**Kick-off: portable electro-hydraulic rebar bender**

Steel fixers on small sites bend bar by hand or carry it to a bench machine. Neither works for thick bar that is already cut or partly tied in place. Our hire and contractor customers want a mains-powered hydraulic bender that one person can carry to the bar.

What it must do:
- Bend ribbed bar of 4 to 22 mm, with a strength of up to 650 N/mm², through at least 90 degrees.
- Finish a 90 degree bend in 22 mm bar within 5 s, and keep up three such bends a minute for half an hour.
- Stop and hold when the user lets go. Freeing the bar must take a separate hand control that needs no more than 30 N.
- Work in any attitude, since bars stick out of walls and slabs.
- Stand level on the ground without being held.

Limits:
- Mass of 17 kg at most, without the cord.
- Ready for use, with its controls at rest, it must fit a 750 x 200 x 200 mm locker space.
- Supply is 220 V, 50 Hz, from a 10 A site socket.
- It works outdoors among cement dust and loose mill scale.
- Electrical and mechanical safety to EN 62841-1.

Business:
- 3,000 tools a year.
- Factory cost of no more than €600.
- We are a maker of hydraulic hand tools. Tooling must pay for itself within two years' output, and assembly is by hand at benches, with nothing larger than a small press.

Please come back with a layout, the load path worked through, and an honest list of what is met, what is missed and what still needs testing.

# The design

**What a 22 mm bar asks for**

The plastic moment of the bar is d³/6 × 650 = 1.15 kN m. I bend it by pushing a forked shoe past a fixed former, so that the fork tips wrap both ends of the bar back. As the bar folds, the lever between former and tip shrinks. At 90 degrees it is about 22 mm, so each tip presses with 1.15/0.022 = 52.3 kN. With friction of 0.2 the thrust is 2 × 52.3 × (cos 45° + 0.2 sin 45°) = 89 kN. I design for 90 kN.

The alternative is a turning disc driven by rack and pinion. A 51 mm stroke turns a pinion of 65 mm pitch diameter by 90 degrees, and its teeth carry 1.15/0.0325 = 35 kN. The cylinder could be smaller, but the tool gains a hardened gear pair and its bearings. The shoe needs neither, which suits the cost limit.

**Getting thick and thin bar into one fork**

The fork is 82 mm wide inside. A former of 18 mm radius with 22 mm bar on both sides takes 80 mm, so this is about the largest round that enters. At rest the gap is 25.5 mm, which leaves room for ribs.

Thin bar wastes stroke in that gap: 8 mm bar would need about 54 mm to reach 90 degrees, and there are 51. So the former has a second end of 23 mm radius that stands 11 mm nearer. The user takes out one screw, lifts the former off its oblong post and turns it round. Bar of 4 mm then needs about 46 mm.

**Carrying 90 kN past the bar**

The reaction returns through an arm below the bar. Its middle lies about 40 mm from the line of force, so it bends under 3.6 kN m. The arm is 48 mm wide and about 41 mm deep, with pockets in both sides to save mass. Arm, post, rod guide and flange are one piece. Milled from solid it would start as a 17 kg block, heavier than the finished tool, so head and shoe are drop forged in 42CrMo4, with draft and with stock on the fitting faces, and then machined and hardened. The roots of arm and post have 8 mm radii.

The shoe's flat sole rides 0.5 mm above the arm, which keeps the shoe from turning.

**Pressure, bore and pump**

A 65 mm bore has 3,318 mm², so 275 bar gives 91 kN, less about 1 kN for springs and seals. A gear pump held to 200 bar would need a 76 mm bore and over a third more oil per stroke. I choose four radial plungers of 8 mm, driven by an eccentric on the motor shaft itself. Each moves 3 mm. The first half of the outward stroke closes its inlet and the second half delivers, so each plunger pumps for a quarter turn and the four follow one another. They deliver 4 × 50.3 × 1.5 = 302 mm³ a turn.

A ball in the piston opens at 300 bar: 94 N of spring on a 2 mm hole. It also spills the oil when the piston reaches the head.

**A motor that the plungers can follow**

Without a gearbox, the plunger springs set the speed limit. At 13,000 rpm a plunger needs about 7 N to stay on the cam at the top of its stroke, and its spring gives 15.6 N. A universal motor running light at 20,000 rpm would need 17 N, and the plungers would float. I use a brushless motor with four magnets and six slots, whose winding and controller set its top speed. A fan draws air through the grip, over controller and stator, and throws it out ahead of them.

**One line, within the locker**

Head, cylinder, pump, oil case, motor and grip lie on one axis, about 640 mm long. With the motor beside the cylinder, the 95 mm flange and 84 mm housing already take 179 of the 200 mm. The release valve projects 26 mm beyond the flange, and the drive would need gears.

A loop handle of 16 mm rod carries the front. Its legs and a foot under the motor plate reach the same level, 72 mm below the axis.

**Oil in any attitude**

The rod displaces 707 mm² × 51 mm = 36 cm³ each stroke. An air space in the case would make that up, but the pump would draw air when tilted. Instead a rolling rubber bag lies in the sealed case and breathes through the motor plate. I estimate that it rolls out by 50 cm³, which is still to be tested.

The case is a sawn aluminium extrusion, with fins and screw channels in one section. A die casting could include the end faces, but its tool costs many times an extrusion die and has only 6,000 cases to repay it.

**Sending the ram home**

Two nested springs round the rod push with 400 N at rest and 755 N at full stroke, against an estimated 340 N of seal drag and ram weight. They are wound opposite ways so that they cannot mesh.

A ball valve on a 4 mm port would have to be lifted against 346 N at 275 bar. A rotary spool only has to overcome friction and its own spring, an estimated 0.9 N m, or some 10 N at the lever.

**Making and buying**

Cylinder, piston, pump body and shaft are turned, and their running surfaces honed or ground. Grip, motor housing, fan and baffle are moulded with even walls and draft, and the grip halves need no slides. Former cap, saddle, foot and the air bag's clamp ring are laser cut. Seals, bearings, balls, screws, magnets, power module, trigger switch and the printed warning label are bought.

**Order of assembly**

1. Fill the pump body with its bearings, plungers and balls, and screw it to the cylinder.
2. Set the relief valve in the piston. Fit piston, springs and head, with a small press holding the head down while its ten M8 screws go in.
3. Fit handle, shoe and former.
4. Build rotor, motor plate, air bag and oil case as one group and slide it over the pump by hand. A cone on the shaft lifts the cam bearing onto the eccentric.
5. Fit the motor housing with its stator, then controller, switch, cord and grip.
6. Fit the release valve, stick on the warning label, fill, bleed and test.

**Check against the brief**

- Bar of 4 to 22 mm through 90 degrees: the 51 mm stroke leaves 5 mm over the 46 mm that 4 mm bar needs before springback, so the final angle of thin bar is to be tested; if it falls short, the stroke must grow. The thrust is to be tested too, and so is whether thick ribbed bar cracks on so small a former. At 275 bar the margin for the thickest bar is only about 1%, before springback and hardening of the bar; up to the relief valve's 300 bar it is about 10%.
- 5 s a bend: to be tested. The motor should slow to about 7,500 rpm under full thrust, which gives some 3.3 s.
- Three bends a minute for half an hour: to be tested for heat.
- Stop and hold: balls and spool trap the oil; leakage past the spool is to be tested.
- Release at 30 N: about 10 N by calculation, but the friction of spool and O-rings at full pressure is to be tested.
- Any attitude: to be tested with the bag.
- Stands level: met, as the handle's legs and the foot both end 72 mm below the axis, with the centre of mass between them.
- Mass: met as drawn, 14.8 kg of the 17 allowed; to be checked again with the stronger arm.
- Locker space: met as drawn, about 640 x 180 x 175 mm in 750 x 200 x 200; to be checked again with the stronger arm. The release lever swings out to about 225 mm overall width in use.
- 10 A socket: 1600/220 = 7.3 A at a power factor of 1, and under 10 A down to 0.75; the real power factor is to be tested.
- Dust and scale: a wiper guards the rod, but the motor is air cooled through open slots; to be tested.
- EN 62841-1: missed on mechanical safety while the arm's root is too weak; the rest is to be tested. Lock-off, held trigger and earthed metal are provided.
- €600: not costed; parts and bench hours must be priced before release. The direct shoe, extruded case, bought seals and shared pattern of the two case gaskets serve it.
- Tooling payback: not costed; dies and moulds have yet to be set against 6,000 tools. The extruded case and the grip moulds without slides serve it.
- Assembly by hand with a small press: the return springs need only 400 N, but the forces to press on bearings and rotor core are still to be worked out.

Weak spots, all still open:
- The former is only 36/22 = 1.6 bar diameters across, where concrete codes ask for 4 to 7. Thick ribbed bar may crack, and such bends need the engineer's consent. A former to the codes, 7 × 22 = 154 mm across, would need a fork 154 + 2 × 22 = 198 mm wide inside and, with its 17 mm prongs, 232 mm outside, too wide for the locker. So a label of 60 x 30 mm on the side of the motor housing says that the tool bends bar over 2 × 23/4 = 11.5 mm tighter than the codes allow, and that this needs the engineer's consent. That limit is the 23 mm end's; on the 18 mm end it is only 2 × 18/4 = 9 mm, so the instructions must keep bar under 14 mm to the 23 mm end. The label doesn't settle this: you have yet to say whether such tight bends will do, or whether the locker space may grow for a wider fork.
- There is no angle stop, and bar driven to the end of the stroke can pinch in the fork. An adjustable stop for the ram must be added.
- Peak stress at the arm's root is estimated at 930 MPa, still to be tested. An arm that breaks can injure the user, so before release its root must be strengthened, and proved by load cycles at the relief valve's 3,318 × 30 = 99.5 kN. Behind the root the neck is 42 mm wide and can't simply grow: the two lowest head screws stand 0.8 mm from its sides, and the handle's saddle is let into it from below. Still to be worked out are new places for these, and the section and peak stress that they then allow.
- The return springs have an estimated fatigue margin of only 1.2. They must be proved by cycling over the full stroke, and redesigned for lower stress if one breaks.

The model still has the arm with its weak root.

design.py (build123d, millimetres) builds the pieces and their assembly, and ends with product, the parts list, where each made piece names the folder of its shop programs. Its other words: bodies: what moves as one, the first standing still; joins: how the copies of a body hold; joints: a tree, each at 0 in the pose drawn; after: joints that move first; holds_by: the pair that keeps a setting, or hand, or load; stops: copies that meet at the end of a range; followers: pushed along until they touch; springs: their two ends; cables: drawn only; order: each copy with the way it comes from, and how far; show: about six seconds of the product at work; along: threaded on before the wire is fixed; in_place: wound, tied or threaded where it sits; yearly: how many are made in a year; spec: the ratings, loads, sizes and flows of such a product; harnesses: wires and cables with their ends, holds and runs, cut to length; fills: oil, gas, sand, potting or vacuum in a vessel, not drawn. Part 1 of 3:

FILE: design.py
"""Hand-held electro-hydraulic rebar bender for bar of 4 to 22 mm.

The motor's eccentric works four radial plungers. Their oil drives a piston, whose forked shoe wraps the bar round a former.
Four plungers of 8 x 1.5 give 0.30 cm3 a turn: at 13,000 rpm, filled to nine tenths, the whole stroke takes 2.9 s.
Bar of 22 at 650 N/mm2, with friction of 0.2, bends 100 degrees in 38 of stroke under 90 kN, which is 275 bar on the bore of 65.
The motor gives 0.9 N m at 13,000 rpm, and slows to about 7,500 for the 1.4 N m that this takes.
The tool's axis is x, from the head's flange toward the grip.
"""
import math
from functools import cache

from build123d import *


def polar(radius, *angles):
    return [(radius * math.cos(math.radians(a)), radius * math.sin(math.radians(a))) for a in angles]


def both_sides(half):
    return half + [(u, -v, *r) for u, v, *r in reversed(half) if v]


# Outlines are (u, v, corner radius); turned sections are (place on the axis, diameter, chamfer); grooves are (from, to, diameter).
AXIS = 72  # above the floor
GASKET = 0.5  # drawn at the sheet's thickness, before the screws squeeze it
SQUARE, DIAGONAL = (0, 90, 180, 270), (45, 135, 225, 315)
CENTRE = [(0, 0)]
PITCH = {3: 0.5, 4: 0.7, 5: 0.8, 6: 1, 8: 1.25}
FINE = 1  # pitch of the plugs' threads
ORING_SEAT, ORING_DEEP = 8, 1.15  # O-ring 5 x 1.5 in a face
PORT, RETURN_PORT = 3, 4  # oil passages

# Head
BORE, ROD, STROKE = 65, 30, 51
FLANGE_D, FLANGE_T, SPIGOT = 95, 16, 5.5
HUB_D, RELIEF_X, NOSE_X = 65, -23, -58
SPRING_ROOM, SPRING_X = 54, -35
GLAND_D, WIPER_MOUTH = ROD + 0.4, 35  # the rod touches only its three rings
WIPER_GROOVE = (-56.5, -51.5, 38)  # wiper 30 x 38 x 5/6.5
ROD_GROOVE = (-50, -44.3, 38)  # U-cup 30 x 38 x 5
GUIDE_GROOVE = (-42.8, -37.2, 33)  # guide ring 30 x 33 x 5.5
HEAD_SECTION = [(RELIEF_X, 63), (-FLANGE_T, 63), (-FLANGE_T, FLANGE_D), (0, FLANGE_D, 0.5), (0, BORE - 0.04), (SPIGOT, BORE - 0.04, 0.5),
                (SPIGOT, SPRING_ROOM, 0.5), (SPRING_X, SPRING_ROOM), (SPRING_X, GLAND_D, 1), (NOSE_X, GLAND_D), (NOSE_X, 40)]
HEAD_SCREWS = polar(40, *range(-45, 226, 30))
ARM_W, NECK_W, ARM_TOP, ROOT_R = 48, 42, -21.5, 8
ARM_SIDE = [(-208, -13.5), (-158, -13.5, 4), (-150, -18, 6), (-66, -18, 6), (-59, -10), (-59, 0), (-17, 0), (-17, -36), (-26, -36, 3), (-39, -59, 6), (-57, -59, 4), (-64, -63, 6), (-197, -57, 44)]
ARM_POCKETS = [[(-193, -27, 4), (-166, -27, 4), (-166, -49, 4), (-181, -43, 16)], [(-157, -28, 5), (-72, -32, 5), (-72, -53, 5), (-157, -50, 5)]]
PAD_X, PAD_TOP = -161, -17
POST_X, POST_L, POST_W, POST_TOP = -184, 34, 28, 14.2  # the cap seats on the post
POST_THREAD, POST_ROOT = 20, ROOT_R
SADDLE_Z, SADDLE_SEAT, SADDLE_THREAD = -56, 20, 14
DRAIN_Z, DRAIN_D, DRAIN_DEEP = -38.5, 6, 5  # joins the spring room to the oil case

# Former and shoe
FORMER_H, HEEL_X, HEEL_R = 31, -9, 23  # turned heel to the shoe, it stands 11 nearer for bar under 14
TOE_X, TOE_R = 3, 18  # the largest round that enters the fork with bar of 22 round it
NOTCH, NOTCH_W, NOTCH_DEEP = (-5, -HEEL_R), 8, 1.5
CAP_D, CAP_T = 42, 3
SHOE_X, SHOE_H, LEDGE_Z, TIP_X, LEDGE_X = -60, 21, -13, -77.5, -99  # at rest the fork admits bar of 25.5 over its ribs
FORK_IN, FORK_OUT, TIP_R, TIP_BACK_R = 41, 58, 10, 6.5
SOCKET_D, SOCKET_DEEP, SHOE_SCREW_X = 22, 22, -9.5

# Loop handle
HANDLE_X, HANDLE_D, HANDLE_Y, HANDLE_TOP, HANDLE_R = -48, 16, 57, 74, 30
SADDLE_T, SADDLE_LOW = 12, -65
SADDLE = [(-y, z, *r) for z, y, *r in both_sides([(SADDLE_LOW, 30, 8), (-58, HANDLE_Y - HANDLE_D / 2), (-36, HANDLE_Y - HANDLE_D / 2),
                                                  (-36, NECK_W / 2 + 1, 2), (SADDLE_Z, NECK_W / 2 + 1, 1)])]
SADDLE_SCREWS = [(HANDLE_X, -11), (HANDLE_X, 11)]

# Cylinder and piston
CYL_X, CYL_L, CYL_D, COLLAR_L, BORE_L = GASKET, 87, 92, 18, 69
CYL_SECTION = [(0, FLANGE_D, 0.5), (COLLAR_L, FLANGE_D), (COLLAR_L + 1.5, CYL_D), (CYL_L, CYL_D, 0.5), (CYL_L, 0), (BORE_L, 0), (BORE_L, BORE),
               (3, BORE), (0, BORE + 2.5)]  # the mouth leads the piston seal's lip in
HEAD_THREAD, TIE_THREAD, PUMP_THREAD, VALVE_THREAD = 16, 12, 10.5, 7.2
PISTON_T = 13
PISTON_X = CYL_X + BORE_L  # its rear face, at rest on the cylinder's floor
SHOULDER = SHOE_X - PISTON_X
SAFETY_D, SAFETY_DEEP, SAFETY_THREAD, SPILL_X = 7, 30, 11, -21  # safety valve in the rod
PISTON_SECTION = [(SHOULDER - 21, 0), (SHOULDER - 21, SOCKET_D - 0.05, 1), (SHOULDER, SOCKET_D - 0.05), (SHOULDER, ROD - 1.5), (SHOULDER + 2, ROD - 0.06),
                  (-PISTON_T, ROD - 0.06), (-PISTON_T, BORE - 0.1, 0.5), (-0.5, BORE - 0.1, 1), (-0.5, 41), (0, 40),
                  (0, SAFETY_D), (-SAFETY_DEEP, SAFETY_D), (-SAFETY_DEEP, 0)]
PISTON_GROOVE = (-10, -3.5, 55)  # U-cup 55 x 65 x 6
SHOE_GROOVE = (SHOULDER + SHOE_SCREW_X - 3.5, SHOULDER + SHOE_SCREW_X + 3.5, 19)
SEAT_L, SEAT_HOLE, SEAT_SLOT, SAFETY_BALL = 8, 2, 1.5, 5
SEAT_SECTION = [(0, 8, 0.7), (SEAT_L, 8, 0.7), (SEAT_L, SEAT_HOLE), (0, SEAT_HOLE)]
SAFETY_BALL_X = PISTON_X - 1 - SEAT_L - math.sqrt(SAFETY_BALL ** 2 - SEAT_HOLE ** 2) / 2

# Pump
PUMP_X, PUMP_D, PUMP_L = CYL_X + CYL_L, 66, 28
PILOT_D, CAM_ROOM_X, CAM_ROOM = PUMP_D - 0.04, 14, 28
NOSE_SEAT, CUP_D, CUP_L, CUP_WALL, NEEDLE_D, NEEDLES = 1, 12, 10, 0.5, 1.5, 15  # needle bearing HK0810, in a seat N6
PUMP_SECTION = [(0, PILOT_D, 0.5), (PUMP_L, PILOT_D, 1), (PUMP_L, CAM_ROOM, 0.5), (CAM_ROOM_X, CAM_ROOM), (CAM_ROOM_X, 16),
                (NOSE_SEAT + CUP_L, 16), (NOSE_SEAT + CUP_L, CUP_D - 0.02, 0.3), (0, CUP_D - 0.02)]
THROW, CAM_D, CAM_PIN, CAM_W = 1.5, 24, 12, 10
PLUNGER_X, PLUNGER_D, PLUNGER_L, PLUNGER_FOOT, PLUNGER_HOLLOW = 19, 8, 10.5, 3, 6
PLUNGER_SECTION = [(0, 0), (0, PLUNGER_D - 0.01, 0.4), (PLUNGER_L, PLUNGER_D - 0.01), (PLUNGER_L, PLUNGER_HOLLOW), (PLUNGER_FOOT, PLUNGER_HOLLOW), (PLUNGER_FOOT, 0)]
CAM_TURN = 45
ECCENTRIC = polar(THROW, CAM_TURN)[0]
PLUNGER_FEET = [CAM_D / 2 + way * ECCENTRIC[0] for way in (1, 1, -1, -1)]
PLUG_R, PLUG_THREAD = 27, 7.5
INLET_R, INLET_W, INLET_L, INLET_X = 20, 5, 12, PLUNGER_X + 2  # each plunger uncovers 12 mm2, and fills under 0.2 bar
INLETS = polar(INLET_R, *SQUARE)
OUTLETS, OUTLET_D = polar(24, *SQUARE), 2.5
POCKET_D, POCKET_DEEP, SEAT_ANGLE, BALL = 5, 8, 60, 4
SEAT_CONE = POCKET_D / 2 / math.tan(math.radians(SEAT_ANGLE / 2))
BALL_X = PUMP_X + POCKET_DEEP + SEAT_CONE - BALL / 2 / math.sin(math.radians(SEAT_ANGLE / 2))
PUMP_SCREWS, MAGNETS = polar(25, *DIAGONAL), polar(27.5, 0, 180, 270)

# Oil case, motor plate and foot
CASE_X, CASE_L, CASE_IN, CASE_OUT, CASE_TOP = PUMP_X + GASKET, 80, 77, 84, 47
FIN_T, FIN_PITCH, FINS = 3, 9.5, 5
FIN_ROOT = 2  # radius at the foot of the four fins that stand over the tie screws
CORNER = 33
TIE_SCREWS = polar(40, 60, 120, 240, 300)
CORNERS = [(y * CORNER, z * CORNER) for y in (1, -1) for z in (1, -1)]
BLEED_X, FILLER_X = 9, 56
PLUGS = [(BLEED_X, 0), (FILLER_X, 0)]
PLATE_X, PLATE_T, PLATE_W, PLATE_R, PILOT, BOSS_D, BOSS_X = CASE_X + CASE_L + GASKET, 22, 95, 87, 3, 77, 24
SEAL_D, SEAL_L, SHAFT_HOLE, TIE_SEAT = 28, 7, 22, 9  # the seal goes in from the oil side, after the shaft
BEARING_D, BEARING_X, BEARING_L = 34.98, 9, 10  # N7 for bearing 6003
CIRCLIP_GROOVE = (BEARING_X + BEARING_L, BEARING_X + BEARING_L + 1.6, 37)  # DIN 472
# The air bag lies in the oil and breathes through the plate. Its fold rolls out by 50 cm3, of which the rod takes 36, and gives 20 to warm oil
BAG_X, BAG_R, BAG_W, BAG_L, BAG_FOLD, BAG_WALL = PLATE_X - PILOT, 23.5, 17.4, 27, 11, 1
BAG_LIP, LAND_H, LAND_W, CLAMP_W, CLAMP_T = 1.25, 1, 7, 14.5, 3  # the ring seats on the land and squeezes the lips by a fifth
BAG_SCREWS, BAG_SEAT, BAG_VENT, BAG_VENT_D = polar(BAG_R, *DIAGONAL), 17, polar(BAG_R, 270), 4
EARTH, EARTH_WAY, EARTH_LUG = (-33.5, 0), (-35.5, -16), 0.8
EARTH_THREAD, CORNER_THREAD, FOOT_THREAD = 9, 14, 12
FOOT_X, FOOT_T, FOOT_SEAT, FOOT_TOP, FOOT_BRIDGE = 17, 10, 10.6, -42, 10
# The foot reaches as low as the handle's legs, so that the tool stands level
FOOT = [(-y, z, *r) for z, y, *r in both_sides([(FOOT_TOP, 40, 1), (-AXIS, 45, 2), (-AXIS, 18, 2), (FOOT_TOP - FOOT_BRIDGE, 16, 2)])]
FOOT_SCREWS = [(FOOT_X, -8), (FOOT_X, 8)]

# Release valve
VALVE_X, VALVE_Y, VALVE_PAD, PAD_W = 74, 51, 41, 28
VALVE_W, VALVE_T, VALVE_LOW, VALVE_TOP = 25, 29, -30, 26
VALVE_SCREWS = [(x, z) for x in (-8.5, 8.5) for z in (-16, 16)]
TANK_PORT = (34.5, 10)
VALVE_PORTS = [(0, 0), (0, TANK_PORT[1])]
SPOOL_D, STEM_D, STEM_TOP, STEM_THREAD, SWING, SLOT_DEEP = 10, 13, 53, 15, 75, 3.5
SPOOL_SECTION = [(-60, 0), (-60, SPOOL_D - 0.01, 0.8), (VALVE_TOP + 0.1, SPOOL_D - 0.01), (VALVE_TOP + 0.1, STEM_D), (STEM_TOP, STEM_D, 2), (STEM_TOP, 0)]
SPOOL_RINGS = [-8, 20]
CLIP_Z = -57.3  # the clip keeps the spring on
SPOOL_GROOVES = [(CLIP_Z - 0.05, CLIP_Z + 1.05, 8), *[(z - 1, z + 1, 7.5) for z in SPOOL_RINGS], (32.5, 34.5, 10.5)]
PIN_D, STOP_R, STOP_DEEP = 5, 12, 8
CROSS_PIN_Z, CROSS_PIN_TURN = VALVE_LOW - PIN_D / 2 - 0.3, SWING / 2  # it keeps the spool in, and meets the stop pins at their roots
STOP_TURN = CROSS_PIN_TURN + math.degrees(math.asin(PIN_D / STOP_R))
STOP_PINS = polar(STOP_R, STOP_TURN, 180 - STOP_TURN)
LEVER_Z, LEVER_TURN, LEVER_RISE, LEVER_L, LEVER_PIN = 42, 218, 28, 120, 7
LEVER_SECTION = [(-5, 0), (-5, LEVER_PIN - 0.08, 0.5), (10, LEVER_PIN - 0.08), (12, 8), (28, 8), (28, 12, 0.5), (30, 12, 0.5), (30, 8), (62, 8), (68, 10.5),
                 (LEVER_L, 11, 1), (LEVER_L, 0)]
LEVER_GROOVE = (3.35, 5.35, 6)  # takes the tip of the lever screw
SPOT_D, SPOT_AT = 9, -4.5  # the lever's hole is drilled from a spot face on the far side
SET_SCREW_Z = LEVER_Z + LEVER_GROOVE[2] / 2 / math.cos(math.radians(LEVER_RISE)) + 2.4 * math.tan(math.radians(LEVER_RISE)) - 0.02
COIL_R, COIL_WIRE, COIL_PITCH, COIL_Z, COIL_LEG, HOOK_OUT, HOOK_R, HOOK_L = 6.5, 1.8, 2, -55, 11, 6, 3, 6
ON_PIN = (PIN_D + COIL_WIRE) / 2
COIL_START = STOP_TURN - math.degrees(math.acos((COIL_R + ON_PIN) / STOP_R))
COIL_END = CROSS_PIN_TURN - math.degrees(math.asin(ON_PIN / math.hypot(COIL_R, HOOK_OUT)) - math.atan(HOOK_OUT / COIL_R))
COIL_TURNS = 9 + (COIL_START - COIL_END) / 360

# Motor; the shaft's places are the tool's
CAM_X, LEAD_L, LEAD_D, LEAD_ANGLE = PUMP_X + CAM_ROOM_X + 0.5, 3, 11, 35  # a cone lifts the cam bearing onto the eccentric
WEIGHT_X, WEIGHT_D, WEIGHT_L, WEIGHT_BORE = CAM_X + CAM_W, 24, 9, 15  # set off by the throw, it balances the cam's 48 g mm
BACK_TURN, FLAT_R, FLAT_W = CAM_TURN + 180, 6.5, 5  # the counterweight's flat and the keyway lie opposite the cam
COLLAR_X, FAN_X, STACK_X, STACK_L, SENSOR_X, TAIL_X = PLATE_X + BEARING_X + BEARING_L, 194, 221, 40, 269.5, 281.5
SHAFT_D, MAIN_SEAT, FAN_SEAT, ROTOR_SEAT, JOURNAL = 16, 17, 14, 12, 8  # ball bearing seats k5, the nose h5; the fan's seat is knurled
SHAFT_SECTION = [(PUMP_X + NOSE_SEAT, 0), (PUMP_X + NOSE_SEAT, JOURNAL, 1), (WEIGHT_X, JOURNAL), (WEIGHT_X, WEIGHT_BORE - 0.04),
                 (WEIGHT_X + WEIGHT_L, WEIGHT_BORE - 0.04), (WEIGHT_X + WEIGHT_L + 2, SHAFT_D), (COLLAR_X - BEARING_L - 2, SHAFT_D),
                 (COLLAR_X - BEARING_L, MAIN_SEAT), (COLLAR_X, MAIN_SEAT), (COLLAR_X, 21), (FAN_X, 21), (FAN_X, FAN_SEAT + 0.08), (STACK_X, FAN_SEAT + 0.08, 0.3),
                 (STACK_X, ROTOR_SEAT + 0.03), (SENSOR_X - 2, ROTOR_SEAT + 0.03), (SENSOR_X, 10.95), (TAIL_X, 10.95, 0.3), (TAIL_X, JOURNAL),
                 (TAIL_X + 7, JOURNAL, 0.5), (TAIL_X + 7, 0)]
KEY_W, KEY_L, KEY_FLOOR = 3, 20, ROTOR_SEAT / 2 - 1.8  # DIN 6885; one key sets the sensor magnet's poles by the rotor's
KEY_X = SENSOR_X + 4 - KEY_L / 2
FAN_D, FAN_L, FAN_T, FAN_HUB, FAN_BLADES, BLADE_L, BLADE_T = 58, 9.5, 2, 7.5, 13, 13, 1.6
BAFFLE_X, BAFFLE_T, DISH_D, DISH_DEEP, EYE_D, GATE_ROOM = 217, 1.5, 65, 11, 42, 0.5
ROTOR_D, MAGNET_R, MAGNET_T, MAGNET_W = 36, 12.5, 3, 18
STATOR_D, STATOR_BORE, SLOT_IN, SLOT_OUT, SLOT_MOUTH, SLOTS, TOOTH = 74, 37, 19.5, 28.5, 3, 6, 9
LINER_T, WEDGE_T, WEDGE_W, CHEEK_T, CHEEK_D = 0.25, 0.5, 10.5, 2.5, 62  # the winding's insulation
LINER_X, LINER_L = STACK_X - CHEEK_T, STACK_L + 2 * CHEEK_T
COIL_END_IN, COIL_END_OUT, COIL_END_L = 21, 29.5, 8
STATOR_SCREW_R, STATOR_SCREW_TURN = 35, 60
STATOR_SCREWS, HALL_SCREWS = polar(STATOR_SCREW_R, STATOR_SCREW_TURN, STATOR_SCREW_TURN + 180), [(0, 19), (0, -19)]
BOARD_T, HALL_X, HALL_D, HALL_HOLE, HALL_FLAT, HALL_PADS = 1.6, 278.5, 48, 14, 13, 19.5

# Motor housing and grip
WALL, BARREL_X, BARREL_L, BARREL_W, BARREL_DRAFT, EAR_T = 2.5, PLATE_X + PLATE_T, 92.5, 84, 0.5, 4
SLEEVE_D, TAIL_SEAT, TAIL_BOSS = 7, 24, 29  # steel sleeves in the ears, and a tolerance ring round the tail bearing
SCOOPS, SCOOP_R = [(y * 44, z * 41) for y in (1, -1) for z in (1, -1)], 19
COLLAR_H, COLLAR_OUT, LIP_X, LIP_W = 35, 6, 3.15, 28  # the grip's front wall sits tight behind the lips
COLLAR = both_sides([(36, 0), (34, 18, 6), (18, COLLAR_H, 6), (-18, COLLAR_H, 6), (-34, 18, 6), (-36, 0)])
EXHAUSTS = {1: [(12, 2, 34), (17, 2, 26), (22, 2, 18)], -1: [(10, 3.5, 40), (16, 3.5, 40), (22, 3.5, 40)]}  # above and below: place, width, length
LABEL_L, LABEL_H, LABEL_T = 60, 30, 0.25  # lies on the housing's flat near side, between the scoops
GRIP_X, GRIP_H, GRIP_T, GRIP_ROUND, GRIP_DRAFT = BARREL_X + BARREL_L, 41.2, 17, 7, 1
GRIP_L = 138
TONGUE = 1.5  # locates the halves on each other
GRIP_PLAN = [(0, GRIP_H), (0, -GRIP_H), (15, -GRIP_H, 18), (36, -103, 22), (GRIP_L, -106.5, 9), (GRIP_L, 30, 12), (50, GRIP_H, 80)]
WINDOW = [(72, -74, 12), (110, -76, 12), (110, 10, 12), (74, 12, 12)]
VENTS = [(45, y) for y in range(-63, 19, 9)]
GRIP_SCREWS, GRIP_SCREW_Z = [(13, 32), (13, -32), (126, 19), (78, -94), (128, -68)], -4
SWITCH_X, SWITCH_Y, SWITCH_DEEP, SWITCH_L, SWITCH_T = 115, -30, 17, 44, 18
TRIGGER_L, TRIGGER_T, TRIGGER_OUT, TRIGGER_TRAVEL = 38, 14, 16, 5
LOCK_AT, LOCK_D, LOCK_OUT, LOCK_TRAVEL = (SWITCH_DEEP / 2, 18), 6, 12, 3  # the lock-off button, on the underside
CORD_Y, CORD_D, GUARD_D = -89, 6.3, 11
CLIP_X, CLIP_SPAN, CLIP_SEAT, CLIP_BITE = 124, 14, 2.4, 0.9  # the clip is drawn lying on the cord; its screws pull it down by the bite
JOINT_AT, JOINT_FLOOR, JOINT_L, JOINT_W, JOINT_H = (107, -91), -13, 18.6, 13.1, 8.3  # the cord's earth core ends in a lever connector
JOINT_WAYS = [(2.8, 2.7), (-2.8, 2.7)]
CLIP_SCREWS = [(CLIP_X, CORD_Y + side * CLIP_SPAN / 2) for side in (1, -1)]

# Controller
BOARD_Z = -6.5
BOARD = [(11, 24, 1), (11, 3, 1), (19, 3, 1), (21.5, -42.5, 1), (35.5, -84, 1), (48, -97, 1), (67, -97, 1), (67, 34, 1), (21, 34, 1), (21, 24, 1)]
TRAY_Z, TRAY_T, TRAY_RIM = -11.5, 1.5, 2.5  # potted to the rim, over all pins and pads
TRAY_SCREWS, TRAY_POSTS = [(13.5, -12), (73.5, 24), (73.5, -82)], [(15, 8), (29, 27), (62, 29), (61, -73), (35, -70)]
WIRE_PADS = {"L": (64, -93.5), "N": (47.5, -92.5), "U": (24, -28), "V": (31, -28), "W": (58.7, -28)}
MODULE_AT, MODULE_L, MODULE_W, MODULE_H = (43.1, -2.2), 44.4, 22, 8  # SDIP-25L
MODULE_SCREWS = [(-19.65, 0), (19.65, 0)]
MODULE_PINS = [(x - 20.85, 11.8) for x in (0, 2.35, 5.95, 8.3, 10.65, 14.25, 16.6, 20.2, 22.55, 24.9, 28.5, 30.85, 34.45, 36.8, 39.15, 41.5)]
POWER_PINS = [(x, -13.43) for x in (-20.6, -15.9, -11.2, -6.5, 0, 6.5, 11.2, 15.9, 20.6)]
SINK_L, SINK_W, SINK_H, SINK_BASE, SINK_SIDE, SINK_THREAD = 46, 43, 15, 4, 5, 8
BRIDGE_X, BRIDGE_L, BRIDGE_T, BRIDGE_H, BRIDGE_SCREW_Z = 2, 22, 3.5, 18.5, 17  # GBU, on the heat sink's side; its places count from the module
BRIDGE_PINS = [(BRIDGE_X + 5.08 * (k - 1.5), -(SINK_W + BRIDGE_T) / 2) for k in range(4)]

# Coil springs: wire, outside, active coils, free length, fitted length
RETURN_SPRING = (4, 52.5, 6.1, 153, PISTON_X - PISTON_T - SPRING_X)
INNER_SPRING = (3.5, 43.5, 7.3, 143, RETURN_SPRING[4])  # wound the other way; the two give 400 to 755 N, against up to 320 N of the seals' drag
PLUNGER_SPRINGS = [(0.7, 5.6, 8, 16.5, round(PLUG_R - foot - PLUNGER_FOOT, 2)) for foot in PLUNGER_FEET]  # one spring, at two lifts of the cam
DELIVERY_SPRING = (0.4, 4.2, 7, 8.2, round(BALL_X - PUMP_X - 1.06, 2))
SAFETY_SPRING = (1.2, 6.5, 8, 22.7, round(SAFETY_BALL_X - PISTON_X + SAFETY_DEEP - 1.43, 2))  # 94 N on the seat: 300 bar

BASE = (Align.CENTER, Align.CENTER, Align.MIN)


# Sketches and features that many pieces share
def outline(points):
    """A face from corners, rounded where they have a radius."""
    face = Face(Wire.make_polygon([p[:2] for p in points]))
    for u, v, radius in (p for p in points if len(p) == 3):
        face = face.fillet_2d(radius, [face.vertices().sort_by_distance((u, v, 0))[0]])
    return face if face.normal_at().Z > 0 else -face


def chamfered(section):
    """The corners of a turned section, with its chamfers drawn out."""
    sign, corners = lambda v: (v > 1e-6) - (v < -1e-6), []
    for k, (z, d, *c) in enumerate(section):
        for zn, dn, *_ in (section[k - 1], section[(k + 1) % len(section)]) if c else ():
            along = abs(zn - z) > abs(dn - d)
            corners.append((z + along * c[0] * sign(zn - z), d + (not along) * 2 * c[0] * sign(dn - d)))
        corners += [] if c else [(z, d)]
    return corners


def turned(section, axis=Axis.X):
    face = outline([(z, d / 2) for z, d in chamfered(section)])
    revolve(face if axis == Axis.X else Plane.ZX * face, axis)


def pins(plane, places, d, length, mode=Mode.ADD):
    with Locations(*[plane.location * Pos(u, v, length / 2) for u, v in places]):
        Cylinder(d / 2, abs(length), mode=mode)


def holes(plane, places, d, depth):
    """Holes into the plane; a negative depth goes the other way."""
    pins(plane, places, d, -depth, Mode.SUBTRACT)


def tapped(plane, places, size, depth, pitch=None):
    """Blind threads, drilled two pitches deeper."""
    pitch = pitch or PITCH[size]
    holes(plane, places, size, depth)
    holes(plane, places, round(size - pitch, 1), depth + math.copysign(2 * pitch, depth))


def groove(start, end, d, to, axis=Axis.X):
    face = outline([(start, d / 2), (end, d / 2), (end, to / 2), (start, to / 2)])
    revolve(face if axis == Axis.X else Plane.ZX * face, axis, mode=Mode.SUBTRACT)


def bosses(plane, places, d, length, draft, mode=Mode.ADD):
    """Round bosses, d across at the plane, which narrow along it by the draft."""
    with Locations(*[plane.location * Pos(u, v) for u, v in places]):
        Cone(d / 2, d / 2 - length * math.tan(math.radians(draft)), length, align=BASE, mode=mode)


def cored(plane, places, d, depth):
    bosses(plane, places, d, depth, 0.5, Mode.SUBTRACT)


def drafted(plane, face, length, draft, mode=Mode.ADD):
    """A face extruded from the plane, narrowing by the draft."""
    prism = Solid.extrude(face, (0, 0, length))
    add(plane * prism.draft(prism.faces().sort_by(Axis.Z)[1:-1], Plane.XY, draft), mode=mode)


def socket(z, flats, depth):
    extrude(Pos(0, 0, z) * outline(polar(flats / math.sqrt(3), *range(0, 360, 60))), -depth, mode=Mode.SUBTRACT)


def rim(builder, way):
    """The edges round the faces that look one way."""
    edges = [edge for face in builder.faces() if face.normal_at().dot(Vector(way)) > 0.3 for edge in face.edges()]
    return ShapeList(edge for edge in edges if edges.count(edge) == 1)


def creases(builder):
    """The edges at which two faces meet at an angle."""
    normals = {}
    for face in builder.faces():
        for edge in face.edges():
            normals.setdefault(edge, []).append(face.normal_at(edge @ 0.5))
    return ShapeList(edge for edge, pair in normals.items() if pair[0].get_angle(pair[-1]) > 10)


def across(x):
    return Plane.YZ.offset(x)


def level(z, way=1):
    return Plane((0, 0, z), (1, 0, 0), (0, 0, way))


def side(y):
    return Plane.XZ.offset(-y)


# Head
def head_forging():
    """The head as forged, parted at y = 0."""
    tip = ARM_SIDE[0][0]
    with BuildPart() as arm:
        drafted(side(0), outline(ARM_SIDE), ARM_W / 2 + 1, 5)
        plan = both_sides([(tip + 2, ARM_W / 2, 22), (NOSE_X - 1, ARM_W / 2, 4), (NOSE_X + 3, NECK_W / 2, 4), (0, NECK_W / 2)])
        extrude(outline(plan), -AXIS, mode=Mode.INTERSECT)
        fillet(rim(arm, (0, 0, -1)).filter_by(lambda e: e.center().Y < -1 and e.center().X < RELIEF_X + 3), 3)
        for pocket in ARM_POCKETS:
            with BuildPart(mode=Mode.PRIVATE) as punch:
                drafted(side(ARM_W / 2), outline(pocket), 7, 12)
                fillet(punch.edges().group_by(Axis.Y)[0], 2)
            add(punch.part.mirror(Plane.XZ), mode=Mode.SUBTRACT)
        mirror(about=Plane.XZ)
    with BuildPart() as hub:
        turned([(NOSE_X - 4, 0), (NOSE_X - 4, 49), (-44, HUB_D), (0, HUB_D), (0, 0)])
        cheeks = [(y, z) for z, y in both_sides([(0, ARM_W / 2), (ARM_TOP, ARM_W / 2), (-27, NECK_W / 2 - 1)])]  # blend the arm's sides into the nose
        extrude(across(NOSE_X - 4) * outline(cheeks), 20, dir=(1, 0, 0))
        extrude(outline(both_sides([(NOSE_X - 3.5, 0), (NOSE_X - 0.5, 34), (0, 34)])), AXIS, both=True, mode=Mode.INTERSECT)
    with BuildPart() as flange:
        extrude(outline(both_sides([(RELIEF_X + 1, 0), (-FLANGE_T - 1.5, 50), (SPIGOT - 0.5, 50), (SPIGOT + 3.8, 0)])), AXIS, both=True)
        pins(across(RELIEF_X), CENTRE, FLANGE_D + 3, 40, Mode.INTERSECT)
    with BuildPart() as post:
        with BuildSketch(level(PAD_TOP)), Locations((POST_X, 0)):
            SlotOverall(POST_L + 3, POST_W + 3)
        extrude(amount=40)
        with BuildSketch(level(PAD_TOP + 1.5)), Locations((POST_X, 0)):  # stock for the post's root
            SlotOverall(POST_L + 9, POST_W + 9)
        extrude(amount=10, taper=20)
        extrude(across(0) * outline([(-20, PAD_TOP), (20, PAD_TOP), (20, POST_TOP + 1), (0, POST_TOP + 3), (-20, POST_TOP + 1)]), tip, mode=Mode.INTERSECT)
    return arm.part + hub.part + flange.part + post.part


def make_head():
    with BuildPart() as head:
        add(head_forging())
        split(bisect_by=across(RELIEF_X), keep=Keep.BOTTOM)
        turned(HEAD_SECTION)
        holes(across(0), CENTRE, SPRING_ROOM, -SPRING_X)
        holes(across(0), CENTRE, GLAND_D, 5 - NOSE_X)
        holes(across(WIPER_GROOVE[1]), CENTRE, WIPER_MOUTH, 14)
        bosses(across(SPRING_X - 1), CENTRE, GLAND_D, 1, -45, Mode.SUBTRACT)
        for ring in (WIPER_GROOVE, ROD_GROOVE, GUIDE_GROOVE):
            groove(*ring, ROD)
        with BuildPart(mode=Mode.SUBTRACT) as milled:  # slideway, pad and post
            way = [(NOSE_X, 40), (NOSE_X, ARM_TOP, ROOT_R), (PAD_X, ARM_TOP, ROOT_R), (PAD_X, 40)]
            pad = [(PAD_X + ROOT_R, 40), (PAD_X + ROOT_R, PAD_TOP), (-220, PAD_TOP), (-220, 40)]
            extrude(Plane.XZ * outline(pad), ARM_W, both=True)
            with BuildSketch(level(PAD_TOP)), Locations((POST_X, 0)):
                SlotOverall(POST_L, POST_W)
            extrude(amount=POST_TOP - PAD_TOP, mode=Mode.SUBTRACT)
            fillet(milled.faces().filter_by(lambda f: f.inner_wires())[0].inner_wires()[0].edges(), POST_ROOT)
            extrude(Plane.XZ * outline(way), ARM_W, both=True)
        tapped(level(POST_TOP), [(POST_X, 0)], 8, POST_THREAD)
        with Locations((HANDLE_X, 0, SADDLE_Z - 10)):
            Box(SADDLE_SEAT, ARM_W, 10, align=BASE, mode=Mode.SUBTRACT)
        tapped(level(SADDLE_Z), SADDLE_SCREWS, 6, -SADDLE_THREAD)
        holes(across(0), HEAD_SCREWS, 8.5, FLANGE_T)
        with BuildSketch(across(SPIGOT)), Locations((0, DRAIN_Z + 8)):
            SlotCenterToCenter(16, DRAIN_D, rotation=90)
        extrude(amount=-SPIGOT - DRAIN_DEEP, mode=Mode.SUBTRACT)
    return head.part


def make_former():
    flank = math.degrees(math.acos((HEEL_R - TOE_R) / (TOE_X - HEEL_X)))
    with BuildPart() as former:
        with BuildSketch():
            with BuildLine():
                toe, heel = CenterArc((TOE_X, 0), TOE_R, -flank, 2 * flank), CenterArc((HEEL_X, 0), HEEL_R, flank, 360 - 2 * flank)
                Line(toe @ 1, heel @ 0)
                Line(heel @ 1, toe @ 0)
            make_face()
        extrude(amount=FORMER_H)
        with BuildPart(mode=Mode.SUBTRACT) as eye:  # its mouth is rounded to the post's root
            pins(level(0), CENTRE, 2 * POST_L, -1)
            with BuildSketch():
                SlotOverall(POST_L + 0.3, POST_W + 0.3)
            extrude(amount=FORMER_H)
            fillet(eye.faces().filter_by(lambda f: f.inner_wires())[0].inner_wires()[0].edges(), POST_ROOT)
        chamfer(former.faces().sort_by(Axis.Z)[-1].outer_wire().edges(), 0.6)
        holes(level(FORMER_H), [NOTCH], NOTCH_W, NOTCH_DEEP)  # shows which way it is turned
    return former.part


def make_former_cap():
    return make_ring(9, CAP_D, CAP_T)


def shoe_forging():
    """The shoe as forged, parted level with the ledges that the bar lies on."""
    plan = lambda tip: outline(both_sides([(3, 33, 6), (-15, 47, 40), (-43, FORK_OUT, 30), (tip, FORK_OUT, TIP_BACK_R), (tip, FORK_IN, TIP_R), (-58, FORK_IN, 22), (-35, 20, 22)]))
    tips = [(-110, 18), (-44, 18, 5), (-35, 8, 5), (10, 8), (10, -17), (-42, -17, 5), (-55, -SHOE_H, 5), (-110, -SHOE_H)]  # contact blocks forged on
    ridge = [(y, z, *r) for z, y, *r in both_sides([(SHOE_H, 10, 10), (5.5, 60), (-SHOE_H, 60)])]
    with BuildPart() as shoe:
        for way, tip, draft, heights in ((1, TIP_X, 3, Plane.XZ * outline(tips)), (1, TIP_X, 3, Plane.YZ * outline(ridge)), (-1, LEDGE_X, 5, Plane.XZ * outline(tips))):
            with BuildPart() as lobe:
                drafted(level(LEDGE_Z, way), plan(tip), SHOE_H + 2 - way * LEDGE_Z, draft)
                extrude(heights, 110, both=True, mode=Mode.INTERSECT)
                fillet(rim(lobe, (0, 0, way)), 2.5)
        with BuildSketch(level(LEDGE_Z - 2, -1)), Locations((-16.5, 0)):  # the sole rides on the slideway
            RectangleRounded(27, ARM_W + 8, 6)
        extrude(amount=SHOE_H + LEDGE_Z - 2, taper=30)
        shoulder = Plane((-22, -32, 13.7), (1, 0, 0), (0, -13, 42))  # a raised oval rim on the near side
        with BuildSketch(shoulder):
            SlotOverall(32, 19, rotation=35)
        extrude(amount=2, taper=25)
        with BuildSketch(shoulder.offset(0.8)):
            SlotOverall(26, 13, rotation=35)
        extrude(amount=2, taper=-25, mode=Mode.SUBTRACT)
    return shoe.part


def make_shoe():
    with BuildPart() as shoe:
        add(shoe_forging())
        split(bisect_by=across(0), keep=Keep.BOTTOM)
        holes(across(0), CENTRE, SOCKET_D, SOCKET_DEEP)
        chamfer(shoe.edges().sort_by_distance((1, 0, 0))[0], 0.6)
        holes(level(SHOE_H), [(SHOE_SCREW_X, 0)], 6, SHOE_H)
    return shoe.part


def make_loop_handle():
    with BuildPart() as handle:
        with BuildLine(Plane.YZ):
            FilletPolyline((-HANDLE_Y, -AXIS), (-HANDLE_Y, HANDLE_TOP), (HANDLE_Y, HANDLE_TOP), (HANDLE_Y, -AXIS), radius=HANDLE_R)
        with BuildSketch(level(-AXIS)), Locations((0, -HANDLE_Y)):
            Circle(HANDLE_D / 2)
        sweep()
        chamfer(handle.edges().group_by(Axis.Z)[0], 1)
    return handle.part


def make_saddle():
    with BuildPart() as saddle:
        extrude(across(HANDLE_X) * outline(SADDLE), SADDLE_T / 2, both=True)
        holes(level(SADDLE_Z), SADDLE_SCREWS, 6.6, SADDLE_Z - SADDLE_LOW)
    return saddle.part


# Cylinder and pump
def make_cylinder():
    stem = VALVE_X - CYL_X
    with BuildPart() as cylinder:
        turned(CYL_SECTION)
        with Locations((stem + 1, CYL_D / 2, 0)):  # pad for the valve case
            Box(PAD_W, CYL_D - 2 * VALVE_PAD, CYL_D, mode=Mode.SUBTRACT)
        tapped(across(0), HEAD_SCREWS, 8, -HEAD_THREAD)
        tapped(across(CYL_L), TIE_SCREWS, 6, TIE_THREAD)
        tapped(across(CYL_L), PUMP_SCREWS, 5, PUMP_THREAD)
        tapped(side(VALVE_PAD), [(stem + x, z) for x, z in VALVE_SCREWS], 4, -VALVE_THREAD)
        holes(across(CYL_L), OUTLETS, PORT, CYL_L - BORE_L)
        holes(across(CYL_L), [(0, DRAIN_Z)], DRAIN_D, CYL_L)
        holes(across(CYL_L), [TANK_PORT], RETURN_PORT, CYL_L - stem + 2)
        for y, z in (OUTLETS[0], TANK_PORT):
            holes(side(VALVE_PAD), [(stem, z)], RETURN_PORT, y - VALVE_PAD - 2)
    return cylinder.part


def make_piston():
    with BuildPart() as piston:
        turned(PISTON_SECTION)
        groove(*PISTON_GROOVE, BORE)
        groove(*SHOE_GROOVE, ROD)
        holes(across(0), CENTRE, 8, SAFETY_THREAD)
        holes(level(ROD / 2), [(SPILL_X, 0)], PORT, ROD / 2)
    return piston.part


def make_safety_seat():
    with BuildPart() as seat:
        turned(SEAT_SECTION, Axis.Z)
        with Locations((0, 0, SEAT_L)):
            Box(10, SEAT_SLOT, 2 * SEAT_SLOT, mode=Mode.SUBTRACT)
    return seat.part


def make_pump_body():
    with BuildPart() as body:
        turned(PUMP_SECTION)
        for y, z in polar(PUMP_D / 2, *SQUARE):
            mouth = Plane((PLUNGER_X, y, z), (1, 0, 0), (0, y, z))
            holes(mouth, CENTRE, PLUNGER_D, PUMP_D / 2)
            tapped(mouth, CENTRE, 10, PLUG_THREAD, FINE)
        with BuildSketch(across(INLET_X)), PolarLocations(INLET_R, len(INLETS)):
            SlotOverall(INLET_L, INLET_W, rotation=90)
        extrude(amount=PUMP_L - INLET_X, mode=Mode.SUBTRACT)
        holes(across(PUMP_L), PUMP_SCREWS, 5.5, PUMP_L)
        holes(across(0), OUTLETS, OUTLET_D, -PLUNGER_X)
        holes(across(0), OUTLETS, POCKET_D, -POCKET_DEEP)
        with Locations(across(POCKET_DEEP)), Locations(*OUTLETS):  # ball seats
            Cone(POCKET_D / 2, 0, SEAT_CONE, align=BASE, mode=Mode.SUBTRACT)
        holes(across(0), OUTLETS, ORING_SEAT, -ORING_DEEP)
    return body.part


def make_plunger():
    with BuildPart() as plunger:
        turned(PLUNGER_SECTION, Axis.Z)
    return plunger.part


# Oil case
def plate_outline(inset=0):
    with BuildSketch() as plate:
        Circle(PLATE_W)
        for centre in polar(PLATE_R - PLATE_W / 2, *SQUARE):
            with Locations(Pos(centre) * Rot(0, 0, 45)):
                Circle(PLATE_R - inset, mode=Mode.INTERSECT)
        fillet(plate.vertices(), 9 - inset)
    return plate.face()


def oil_room(boss):
    with BuildSketch() as room:
        Circle(CASE_IN / 2)
        with Locations((0, DRAIN_Z + 1)):
            Circle(DRAIN_D / 2 + 1)
        with Locations(*TIE_SCREWS):
            Circle(boss, mode=Mode.SUBTRACT)
        fillet(room.vertices().filter_by(lambda v: abs(v.Y) > 1), 1.5)
    return room.face()


def case_profile():
    with BuildSketch() as profile:
        with PolarLocations(0, 2, angular_range=180), GridLocations(FIN_PITCH, 0, FINS, 1):
            Rectangle(FIN_T, PLATE_W)
        Rectangle(2 * FIN_PITCH, PLATE_W)  # lands for the plugs and the drain
        add(plate_outline(0.3), mode=Mode.INTERSECT)
        Rectangle(PLATE_W, 2 * CASE_TOP, mode=Mode.INTERSECT)
        Circle(CASE_OUT / 2)
        fillet([profile.vertices().filter_by(lambda v: abs(v.X) < abs(y)).sort_by_distance((y, z, 0))[0] for y, z in TIE_SCREWS], FIN_ROOT)
        with PolarLocations(CASE_OUT / 2, 4, 45):
            RectangleRounded(19, 12, 4)
        add(oil_room(7.4), mode=Mode.SUBTRACT)
        with Locations(*TIE_SCREWS):
            Circle(3.3, mode=Mode.SUBTRACT)
    return profile.face()


def make_oil_case():
    with BuildPart() as case:
        extrude(across(0) * case_profile(), CASE_L, dir=(1, 0, 0))
        holes(across(CASE_L), CENTRE, PUMP_D, CASE_L)  # centres pump body and motor plate on each other
        holes(level(CASE_TOP), PLUGS, 8, 12)
    return case.part


def make_case_gasket():
    with BuildPart() as gasket:
        with BuildSketch():
            Circle(CYL_D / 2 + 0.5)
            add(oil_room(6.7), mode=Mode.SUBTRACT)
        extrude(amount=GASKET)
        holes(level(GASKET), TIE_SCREWS, 6.6, GASKET)
    return gasket.part


def make_head_gasket():
    with BuildPart() as gasket:
        with BuildSketch():
            Circle(FLANGE_D / 2)
            Circle(BORE / 2 + 0.2, mode=Mode.SUBTRACT)
            with Locations((0, DRAIN_Z + 8)):
                SlotCenterToCenter(16, DRAIN_D, rotation=90, mode=Mode.SUBTRACT)
        extrude(amount=GASKET)
        holes(level(GASKET), HEAD_SCREWS, 8.5, GASKET)
    return gasket.part


def make_motor_plate():
    with BuildPart() as plate:
        extrude(across(0) * plate_outline(), PLATE_T, dir=(1, 0, 0))
        pins(across(0), CENTRE, PILOT_D, -PILOT)
        pins(across(0), CENTRE, BOSS_D, BOSS_X)
        holes(across(BOSS_X), CENTRE, BEARING_D, BOSS_X - BEARING_X)
        holes(across(-PILOT), CENTRE, SEAL_D, -SEAL_L)
        chamfer(plate.edges().group_by(Axis.X)[0] + plate.edges().group_by(Axis.X)[-1], 0.5)
        holes(across(BEARING_X), CENTRE, SEAL_D, 2)
        holes(across(BEARING_X), CENTRE, SHAFT_HOLE, BEARING_X)
        add(across(-PILOT - LAND_H) * bag_ring(LAND_W, LAND_H))
        holes(across(BOSS_X), BAG_VENT, BAG_VENT_D, BOSS_X + PILOT + LAND_H)
        holes(across(BOSS_X), BAG_SCREWS, 3.4, BOSS_X + PILOT + LAND_H)
        holes(across(BOSS_X), BAG_SCREWS, 6, BOSS_X - BAG_SEAT)
        groove(*CIRCLIP_GROOVE, SEAL_D)
        holes(across(BOSS_X), TIE_SCREWS, 6.6, BOSS_X)
        holes(across(BOSS_X), TIE_SCREWS, 11, BOSS_X - TIE_SEAT)
        tapped(across(PLATE_T), CORNERS, 5, CORNER_THREAD)
        tapped(across(BOSS_X), [EARTH], 4, EARTH_THREAD)
        with Locations((FOOT_X, 0, FOOT_TOP - 10)):
            Box(FOOT_SEAT, PLATE_W, 10, align=BASE, mode=Mode.SUBTRACT)
        tapped(level(FOOT_TOP), FOOT_SCREWS, 5, -FOOT_THREAD)
    return plate.part


def bag_ring(width, length):
    return make_ring(2 * BAG_R - width, 2 * BAG_R + width, length)


def bag_body(inset, start):
    """The air bag as a solid, or with an inset the air in it."""
    flank, crest = BAG_W / 2 - inset, BAG_L - inset
    half = [(start, flank), (crest, flank - 0.5, 2.6 - inset), (crest, 2.7 + inset, 2.6 - inset), (BAG_FOLD - inset, 2.4 + inset, 2.2 + inset)]
    with BuildPart() as body:
        revolve(Plane.ZX * Pos(0, BAG_R) * outline(both_sides(half)), Axis.Z)
    return body.part


def make_air_bag():
    with BuildPart() as bag:
        add(bag_body(0, 0))
        add([bag_body(BAG_WALL, BAG_LIP), bag_ring(LAND_W + 0.4, BAG_LIP)], mode=Mode.SUBTRACT)
    return bag.part


def make_bag_clamp():
    with BuildPart() as clamp:
        add(bag_ring(CLAMP_W, CLAMP_T))
        holes(level(CLAMP_T), BAG_VENT, BAG_VENT_D, CLAMP_T)
        holes(level(CLAMP_T), BAG_SCREWS, 3, CLAMP_T)
    return clamp.part


def make_foot():
    with BuildPart() as foot:
        extrude(across(FOOT_X) * outline(FOOT), FOOT_T / 2, both=True)
        holes(level(FOOT_TOP), FOOT_SCREWS, 5.5, FOOT_BRIDGE)
    return foot.part


# Release valve
def radial(z, turn, rise=0):
    """A place on the spool's axis whose z points outward."""
    return Pos(0, 0, z) * Rot(0, 0, turn) * Rot(0, 90 - rise, 0)


def make_valve_case():
    face = VALVE_PAD - VALVE_Y
    with BuildPart() as case:
        with Locations((0, face + VALVE_T / 2, VALVE_LOW)):
            Box(VALVE_W, VALVE_T, VALVE_TOP - VALVE_LOW, align=BASE)
        holes(level(VALVE_TOP), CENTRE, SPOOL_D, VALVE_TOP - VALVE_LOW)
        chamfer(case.edges().filter_by(GeomType.CIRCLE), 0.6)
        holes(side(face), VALVE_SCREWS, 4.5, VALVE_T)
        holes(side(face), VALVE_PORTS, RETURN_PORT, -face)
        holes(side(face), VALVE_PORTS, ORING_SEAT, ORING_DEEP)
        holes(level(VALVE_LOW), STOP_PINS, PIN_D, -STOP_DEEP - 1)
    return case.part


def make_spool():
    with BuildPart() as spool:
        turned(SPOOL_SECTION, Axis.Z)
        for ring in SPOOL_GROOVES:
            groove(*ring, STEM_D + 1, Axis.Z)
        with BuildSketch(Plane(radial(TANK_PORT[1] / 2, 270 + SWING)).offset(SPOOL_D / 2)):  # joins the two ports when the lever is swung
            SlotCenterToCenter(TANK_PORT[1], RETURN_PORT)
        extrude(amount=-SLOT_DEEP, mode=Mode.SUBTRACT)
        holes(Plane(radial(CROSS_PIN_Z, CROSS_PIN_TURN)).offset(6), CENTRE, PIN_D, 12)
        spot_face = Plane(radial(LEVER_Z, LEVER_TURN, LEVER_RISE)).offset(SPOT_AT)
        holes(spot_face, CENTRE, SPOT_D, STEM_D)
        holes(spot_face, CENTRE, LEVER_PIN, SPOT_AT - STEM_D)
        tapped(level(STEM_TOP), CENTRE, 6, STEM_THREAD)
    return spool.part


def make_lever():
    with BuildPart() as lever:
        turned(LEVER_SECTION, Axis.Z)
        groove(*LEVER_GROOVE, LEVER_PIN, Axis.Z)
    return lever.part


def make_lever_spring():
    """Its lower leg bears on a stop pin, its hook on the spool's cross pin: 0.33 N m when the valve is shut."""
    rise = COIL_TURNS * COIL_PITCH
    with BuildPart() as spring:
        with BuildSketch(Plane.XZ), Locations((COIL_R, rise / 2)):
            Rectangle(COIL_WIRE + 0.1, rise + COIL_WIRE + 0.1)
        revolve()
        pins(Plane(Rot(0, 0, COIL_START) * Pos(COIL_R, 0) * Rot(-90, 0, 0)), CENTRE, COIL_WIRE, COIL_LEG)
        end = Rot(0, 0, COIL_END) * Pos(COIL_R, 0, rise)
        with BuildLine(Plane(end * Plane.YZ.location)):
            FilletPolyline((0, 0), (-HOOK_OUT, 0), (-HOOK_OUT, HOOK_L), radius=HOOK_R)
        with BuildSketch(Plane(end * Plane.XZ.location)):
            Circle(COIL_WIRE / 2)
        sweep()
    return spring.part


# Motor
def opposite_cam(x, radius):
    """A place on the shaft whose z points outward."""
    return Pos(x, 0) * Rot(BACK_TURN - 90, 0, 0) * Pos(0, 0, radius)


def keyway(length):
    with PolarLocations(KEY_FLOOR + KEY_W / 2 + 0.2, 1, BACK_TURN):
        Box(KEY_W, KEY_W + 0.05, length, align=BASE, mode=Mode.SUBTRACT)


def make_shaft():
    with BuildPart() as cam:
        pins(across(CAM_X - LEAD_L), [ECCENTRIC], CAM_PIN, LEAD_L + CAM_W)
        bosses(across(CAM_X - LEAD_L), CENTRE, LEAD_D, LEAD_L + CAM_W, -LEAD_ANGLE, Mode.INTERSECT)
    with BuildPart() as shaft:
        turned(SHAFT_SECTION)
        add(cam.part)
        add(opposite_cam(KEY_X, KEY_FLOOR) * make_key(), mode=Mode.SUBTRACT)
        with Locations(opposite_cam(WEIGHT_X + WEIGHT_L / 2, FLAT_R)):
            Box(FLAT_W, SHAFT_D, 2, align=BASE, mode=Mode.SUBTRACT)
    return shaft.part


def make_counterweight():
    with BuildPart() as weight:
        pins(across(0), [(0, THROW)], WEIGHT_D, WEIGHT_L)
        holes(across(WEIGHT_L), CENTRE, WEIGHT_BORE, WEIGHT_L)
        holes(level(0), [(WEIGHT_L / 2, 0)], 4, -WEIGHT_D)
    return weight.part


def make_fan():
    with BuildPart() as fan:
        bosses(level(0), CENTRE, FAN_D, FAN_T, 1)
        bosses(level(0), CENTRE, FAN_SEAT + 6, FAN_HUB, 1)
        with BuildSketch(), PolarLocations((FAN_D - BLADE_L) / 2 - 1, FAN_BLADES):
            SlotOverall(BLADE_L, BLADE_T)
        extrude(amount=FAN_L, taper=1)
        fillet([edge for root in fan.faces().filter_by(Plane.XY).sort_by(Axis.Z)[1].inner_wires() for edge in root.edges()], BLADE_T / 2)
        holes(level(FAN_L), CENTRE, FAN_SEAT, FAN_L)
    return fan.part


def make_rotor_core():
    with BuildPart() as core:
        with BuildSketch():
            Circle(ROTOR_D / 2)
            Circle(ROTOR_SEAT / 2, mode=Mode.SUBTRACT)
            with PolarLocations(MAGNET_R, 4):
                Rectangle(MAGNET_T + 0.1, MAGNET_W + 1, mode=Mode.SUBTRACT)
        extrude(amount=STACK_L)
        keyway(STACK_L)
    return core.part


def slot_corners(inset):
    """Half of a stator slot, between two parallel-sided teeth."""
    lean = math.pi / SLOTS
    return [(u, u * math.tan(lean) - (TOOTH / 2 + inset) / math.cos(lean), radius - inset) for u, radius in ((SLOT_IN + inset, 1), (SLOT_OUT - inset, 2))]


def stator_slots(inset):
    with BuildSketch() as slots, PolarLocations(0, SLOTS):
        add(outline(both_sides(slot_corners(inset))))
    return slots.sketch


def lamination(outside, bore):
    with BuildSketch() as sheet:
        Circle(outside / 2)
        Circle(bore / 2, mode=Mode.SUBTRACT)
        add(stator_slots(0), mode=Mode.SUBTRACT)
        with PolarLocations(SLOT_IN - 1, SLOTS):
            Rectangle(4, SLOT_MOUTH, mode=Mode.SUBTRACT)
    return sheet.face()


def make_stator_core():
    with BuildPart() as core:
        with BuildSketch():
            add(lamination(STATOR_D, STATOR_BORE))
            with PolarLocations(STATOR_SCREW_R + 2, 2, STATOR_SCREW_TURN):
                SlotCenterToCenter(4, 3.8, mode=Mode.SUBTRACT)
        extrude(amount=STACK_L)
    return core.part


def make_stator_cheek():
    with BuildPart() as cheek:
        bosses(level(0), CENTRE, CHEEK_D, CHEEK_T + 3, 0.5)
        holes(level(0), CENTRE, CHEEK_D - 2.2, -CHEEK_T - 3)
        extrude(lamination(CHEEK_D - 1, STATOR_BORE), CHEEK_T)
    return cheek.part


def make_slot_liner():
    with BuildPart() as liner:
        with BuildSketch():
            add(outline(both_sides(slot_corners(0))))
            add(outline(both_sides(slot_corners(LINER_T))), mode=Mode.SUBTRACT)
            with Locations((SLOT_IN, 0)):
                Rectangle(2, SLOT_MOUTH, mode=Mode.SUBTRACT)
        extrude(amount=LINER_L)
    return liner.part


def make_slot_wedge():
    with BuildPart() as wedge:
        Box(LINER_L, WEDGE_W, WEDGE_T, align=BASE)
    return wedge.part

def make_winding():
    with BuildPart() as winding:
        with BuildSketch():
            add(stator_slots(LINER_T))
            RegularPolygon(SLOT_IN + LINER_T + WEDGE_T, SLOTS, major_radius=False, rotation=180 / SLOTS, mode=Mode.SUBTRACT)
        extrude(amount=LINER_L)
        with BuildSketch(Plane.XZ), Locations(*[((COIL_END_IN + COIL_END_OUT) / 2, z) for z in (-COIL_END_L / 2, LINER_L + COIL_END_L / 2)]):
            RectangleRounded(COIL_END_OUT - COIL_END_IN, COIL_END_L, 2)
        revolve()
    return winding.part


def make_fan_baffle():
    """It parts the fan's eye from its rim. Its flange lies on the housing's ribs, and its four legs stand on the motor plate."""
    with BuildPart() as baffle:
        extrude(barrel_section(WALL + 0.5), BAFFLE_T)
        bosses(level(0), CENTRE, DISH_D, DISH_DEEP + BAFFLE_T, 2)
        for edge, walls in zip(baffle.faces().filter_by(GeomType.CONE).edges().filter_by(GeomType.CIRCLE).sort_by(Axis.Z), (0.5, 1.5)):
            fillet(edge, walls * BAFFLE_T)
        with BuildSketch(), PolarLocations(DISH_D / 2 + 1, 4, 45):
            Rectangle(6, 2)
        extrude(amount=BAFFLE_X - PLATE_X - BOSS_X, taper=0.5)
        bosses(level(0), CENTRE, DISH_D - 2 * BAFFLE_T, DISH_DEEP, 2, Mode.SUBTRACT)
        for edge, walls in zip(baffle.edges(Select.LAST).filter_by(GeomType.CIRCLE).sort_by(Axis.Z), (1.5, 0.5)):
            fillet(edge, walls * BAFFLE_T)
        holes(level(DISH_DEEP), CENTRE, EYE_D, -BAFFLE_T)
        holes(level(BAFFLE_T), [(-EARTH_WAY[0], EARTH_WAY[1])], 4, BAFFLE_T)
        with Locations((0, baffle.part.bounding_box().max.Y)):  # room for the gate's vestige
            Box(BARREL_W, 2 * GATE_ROOM, BAFFLE_T, align=BASE, mode=Mode.SUBTRACT)
    return baffle.part


def make_hall_board():
    with BuildPart() as board:
        pins(level(0), CENTRE, HALL_D, BOARD_T)
        split(bisect_by=across(HALL_FLAT), keep=Keep.BOTTOM)
        holes(level(BOARD_T), CENTRE, HALL_HOLE, BOARD_T)
        holes(level(BOARD_T), HALL_SCREWS, 3.2, BOARD_T)
    return board.part


def under_module(places):
    return [(MODULE_AT[0] + x, MODULE_AT[1] + y) for x, y in places]


def make_controller():
    with BuildPart() as board:
        extrude(outline(BOARD), BOARD_T)
        holes(level(BOARD_T), under_module(MODULE_SCREWS), 3.2, BOARD_T)
        holes(level(BOARD_T), WIRE_PADS.values(), 1.75, BOARD_T)
        holes(level(BOARD_T), under_module(MODULE_PINS), 1.1, BOARD_T)
        holes(level(BOARD_T), under_module(POWER_PINS), 1.5, BOARD_T)
        holes(level(BOARD_T), under_module(BRIDGE_PINS), 1.6, BOARD_T)
    return board.part
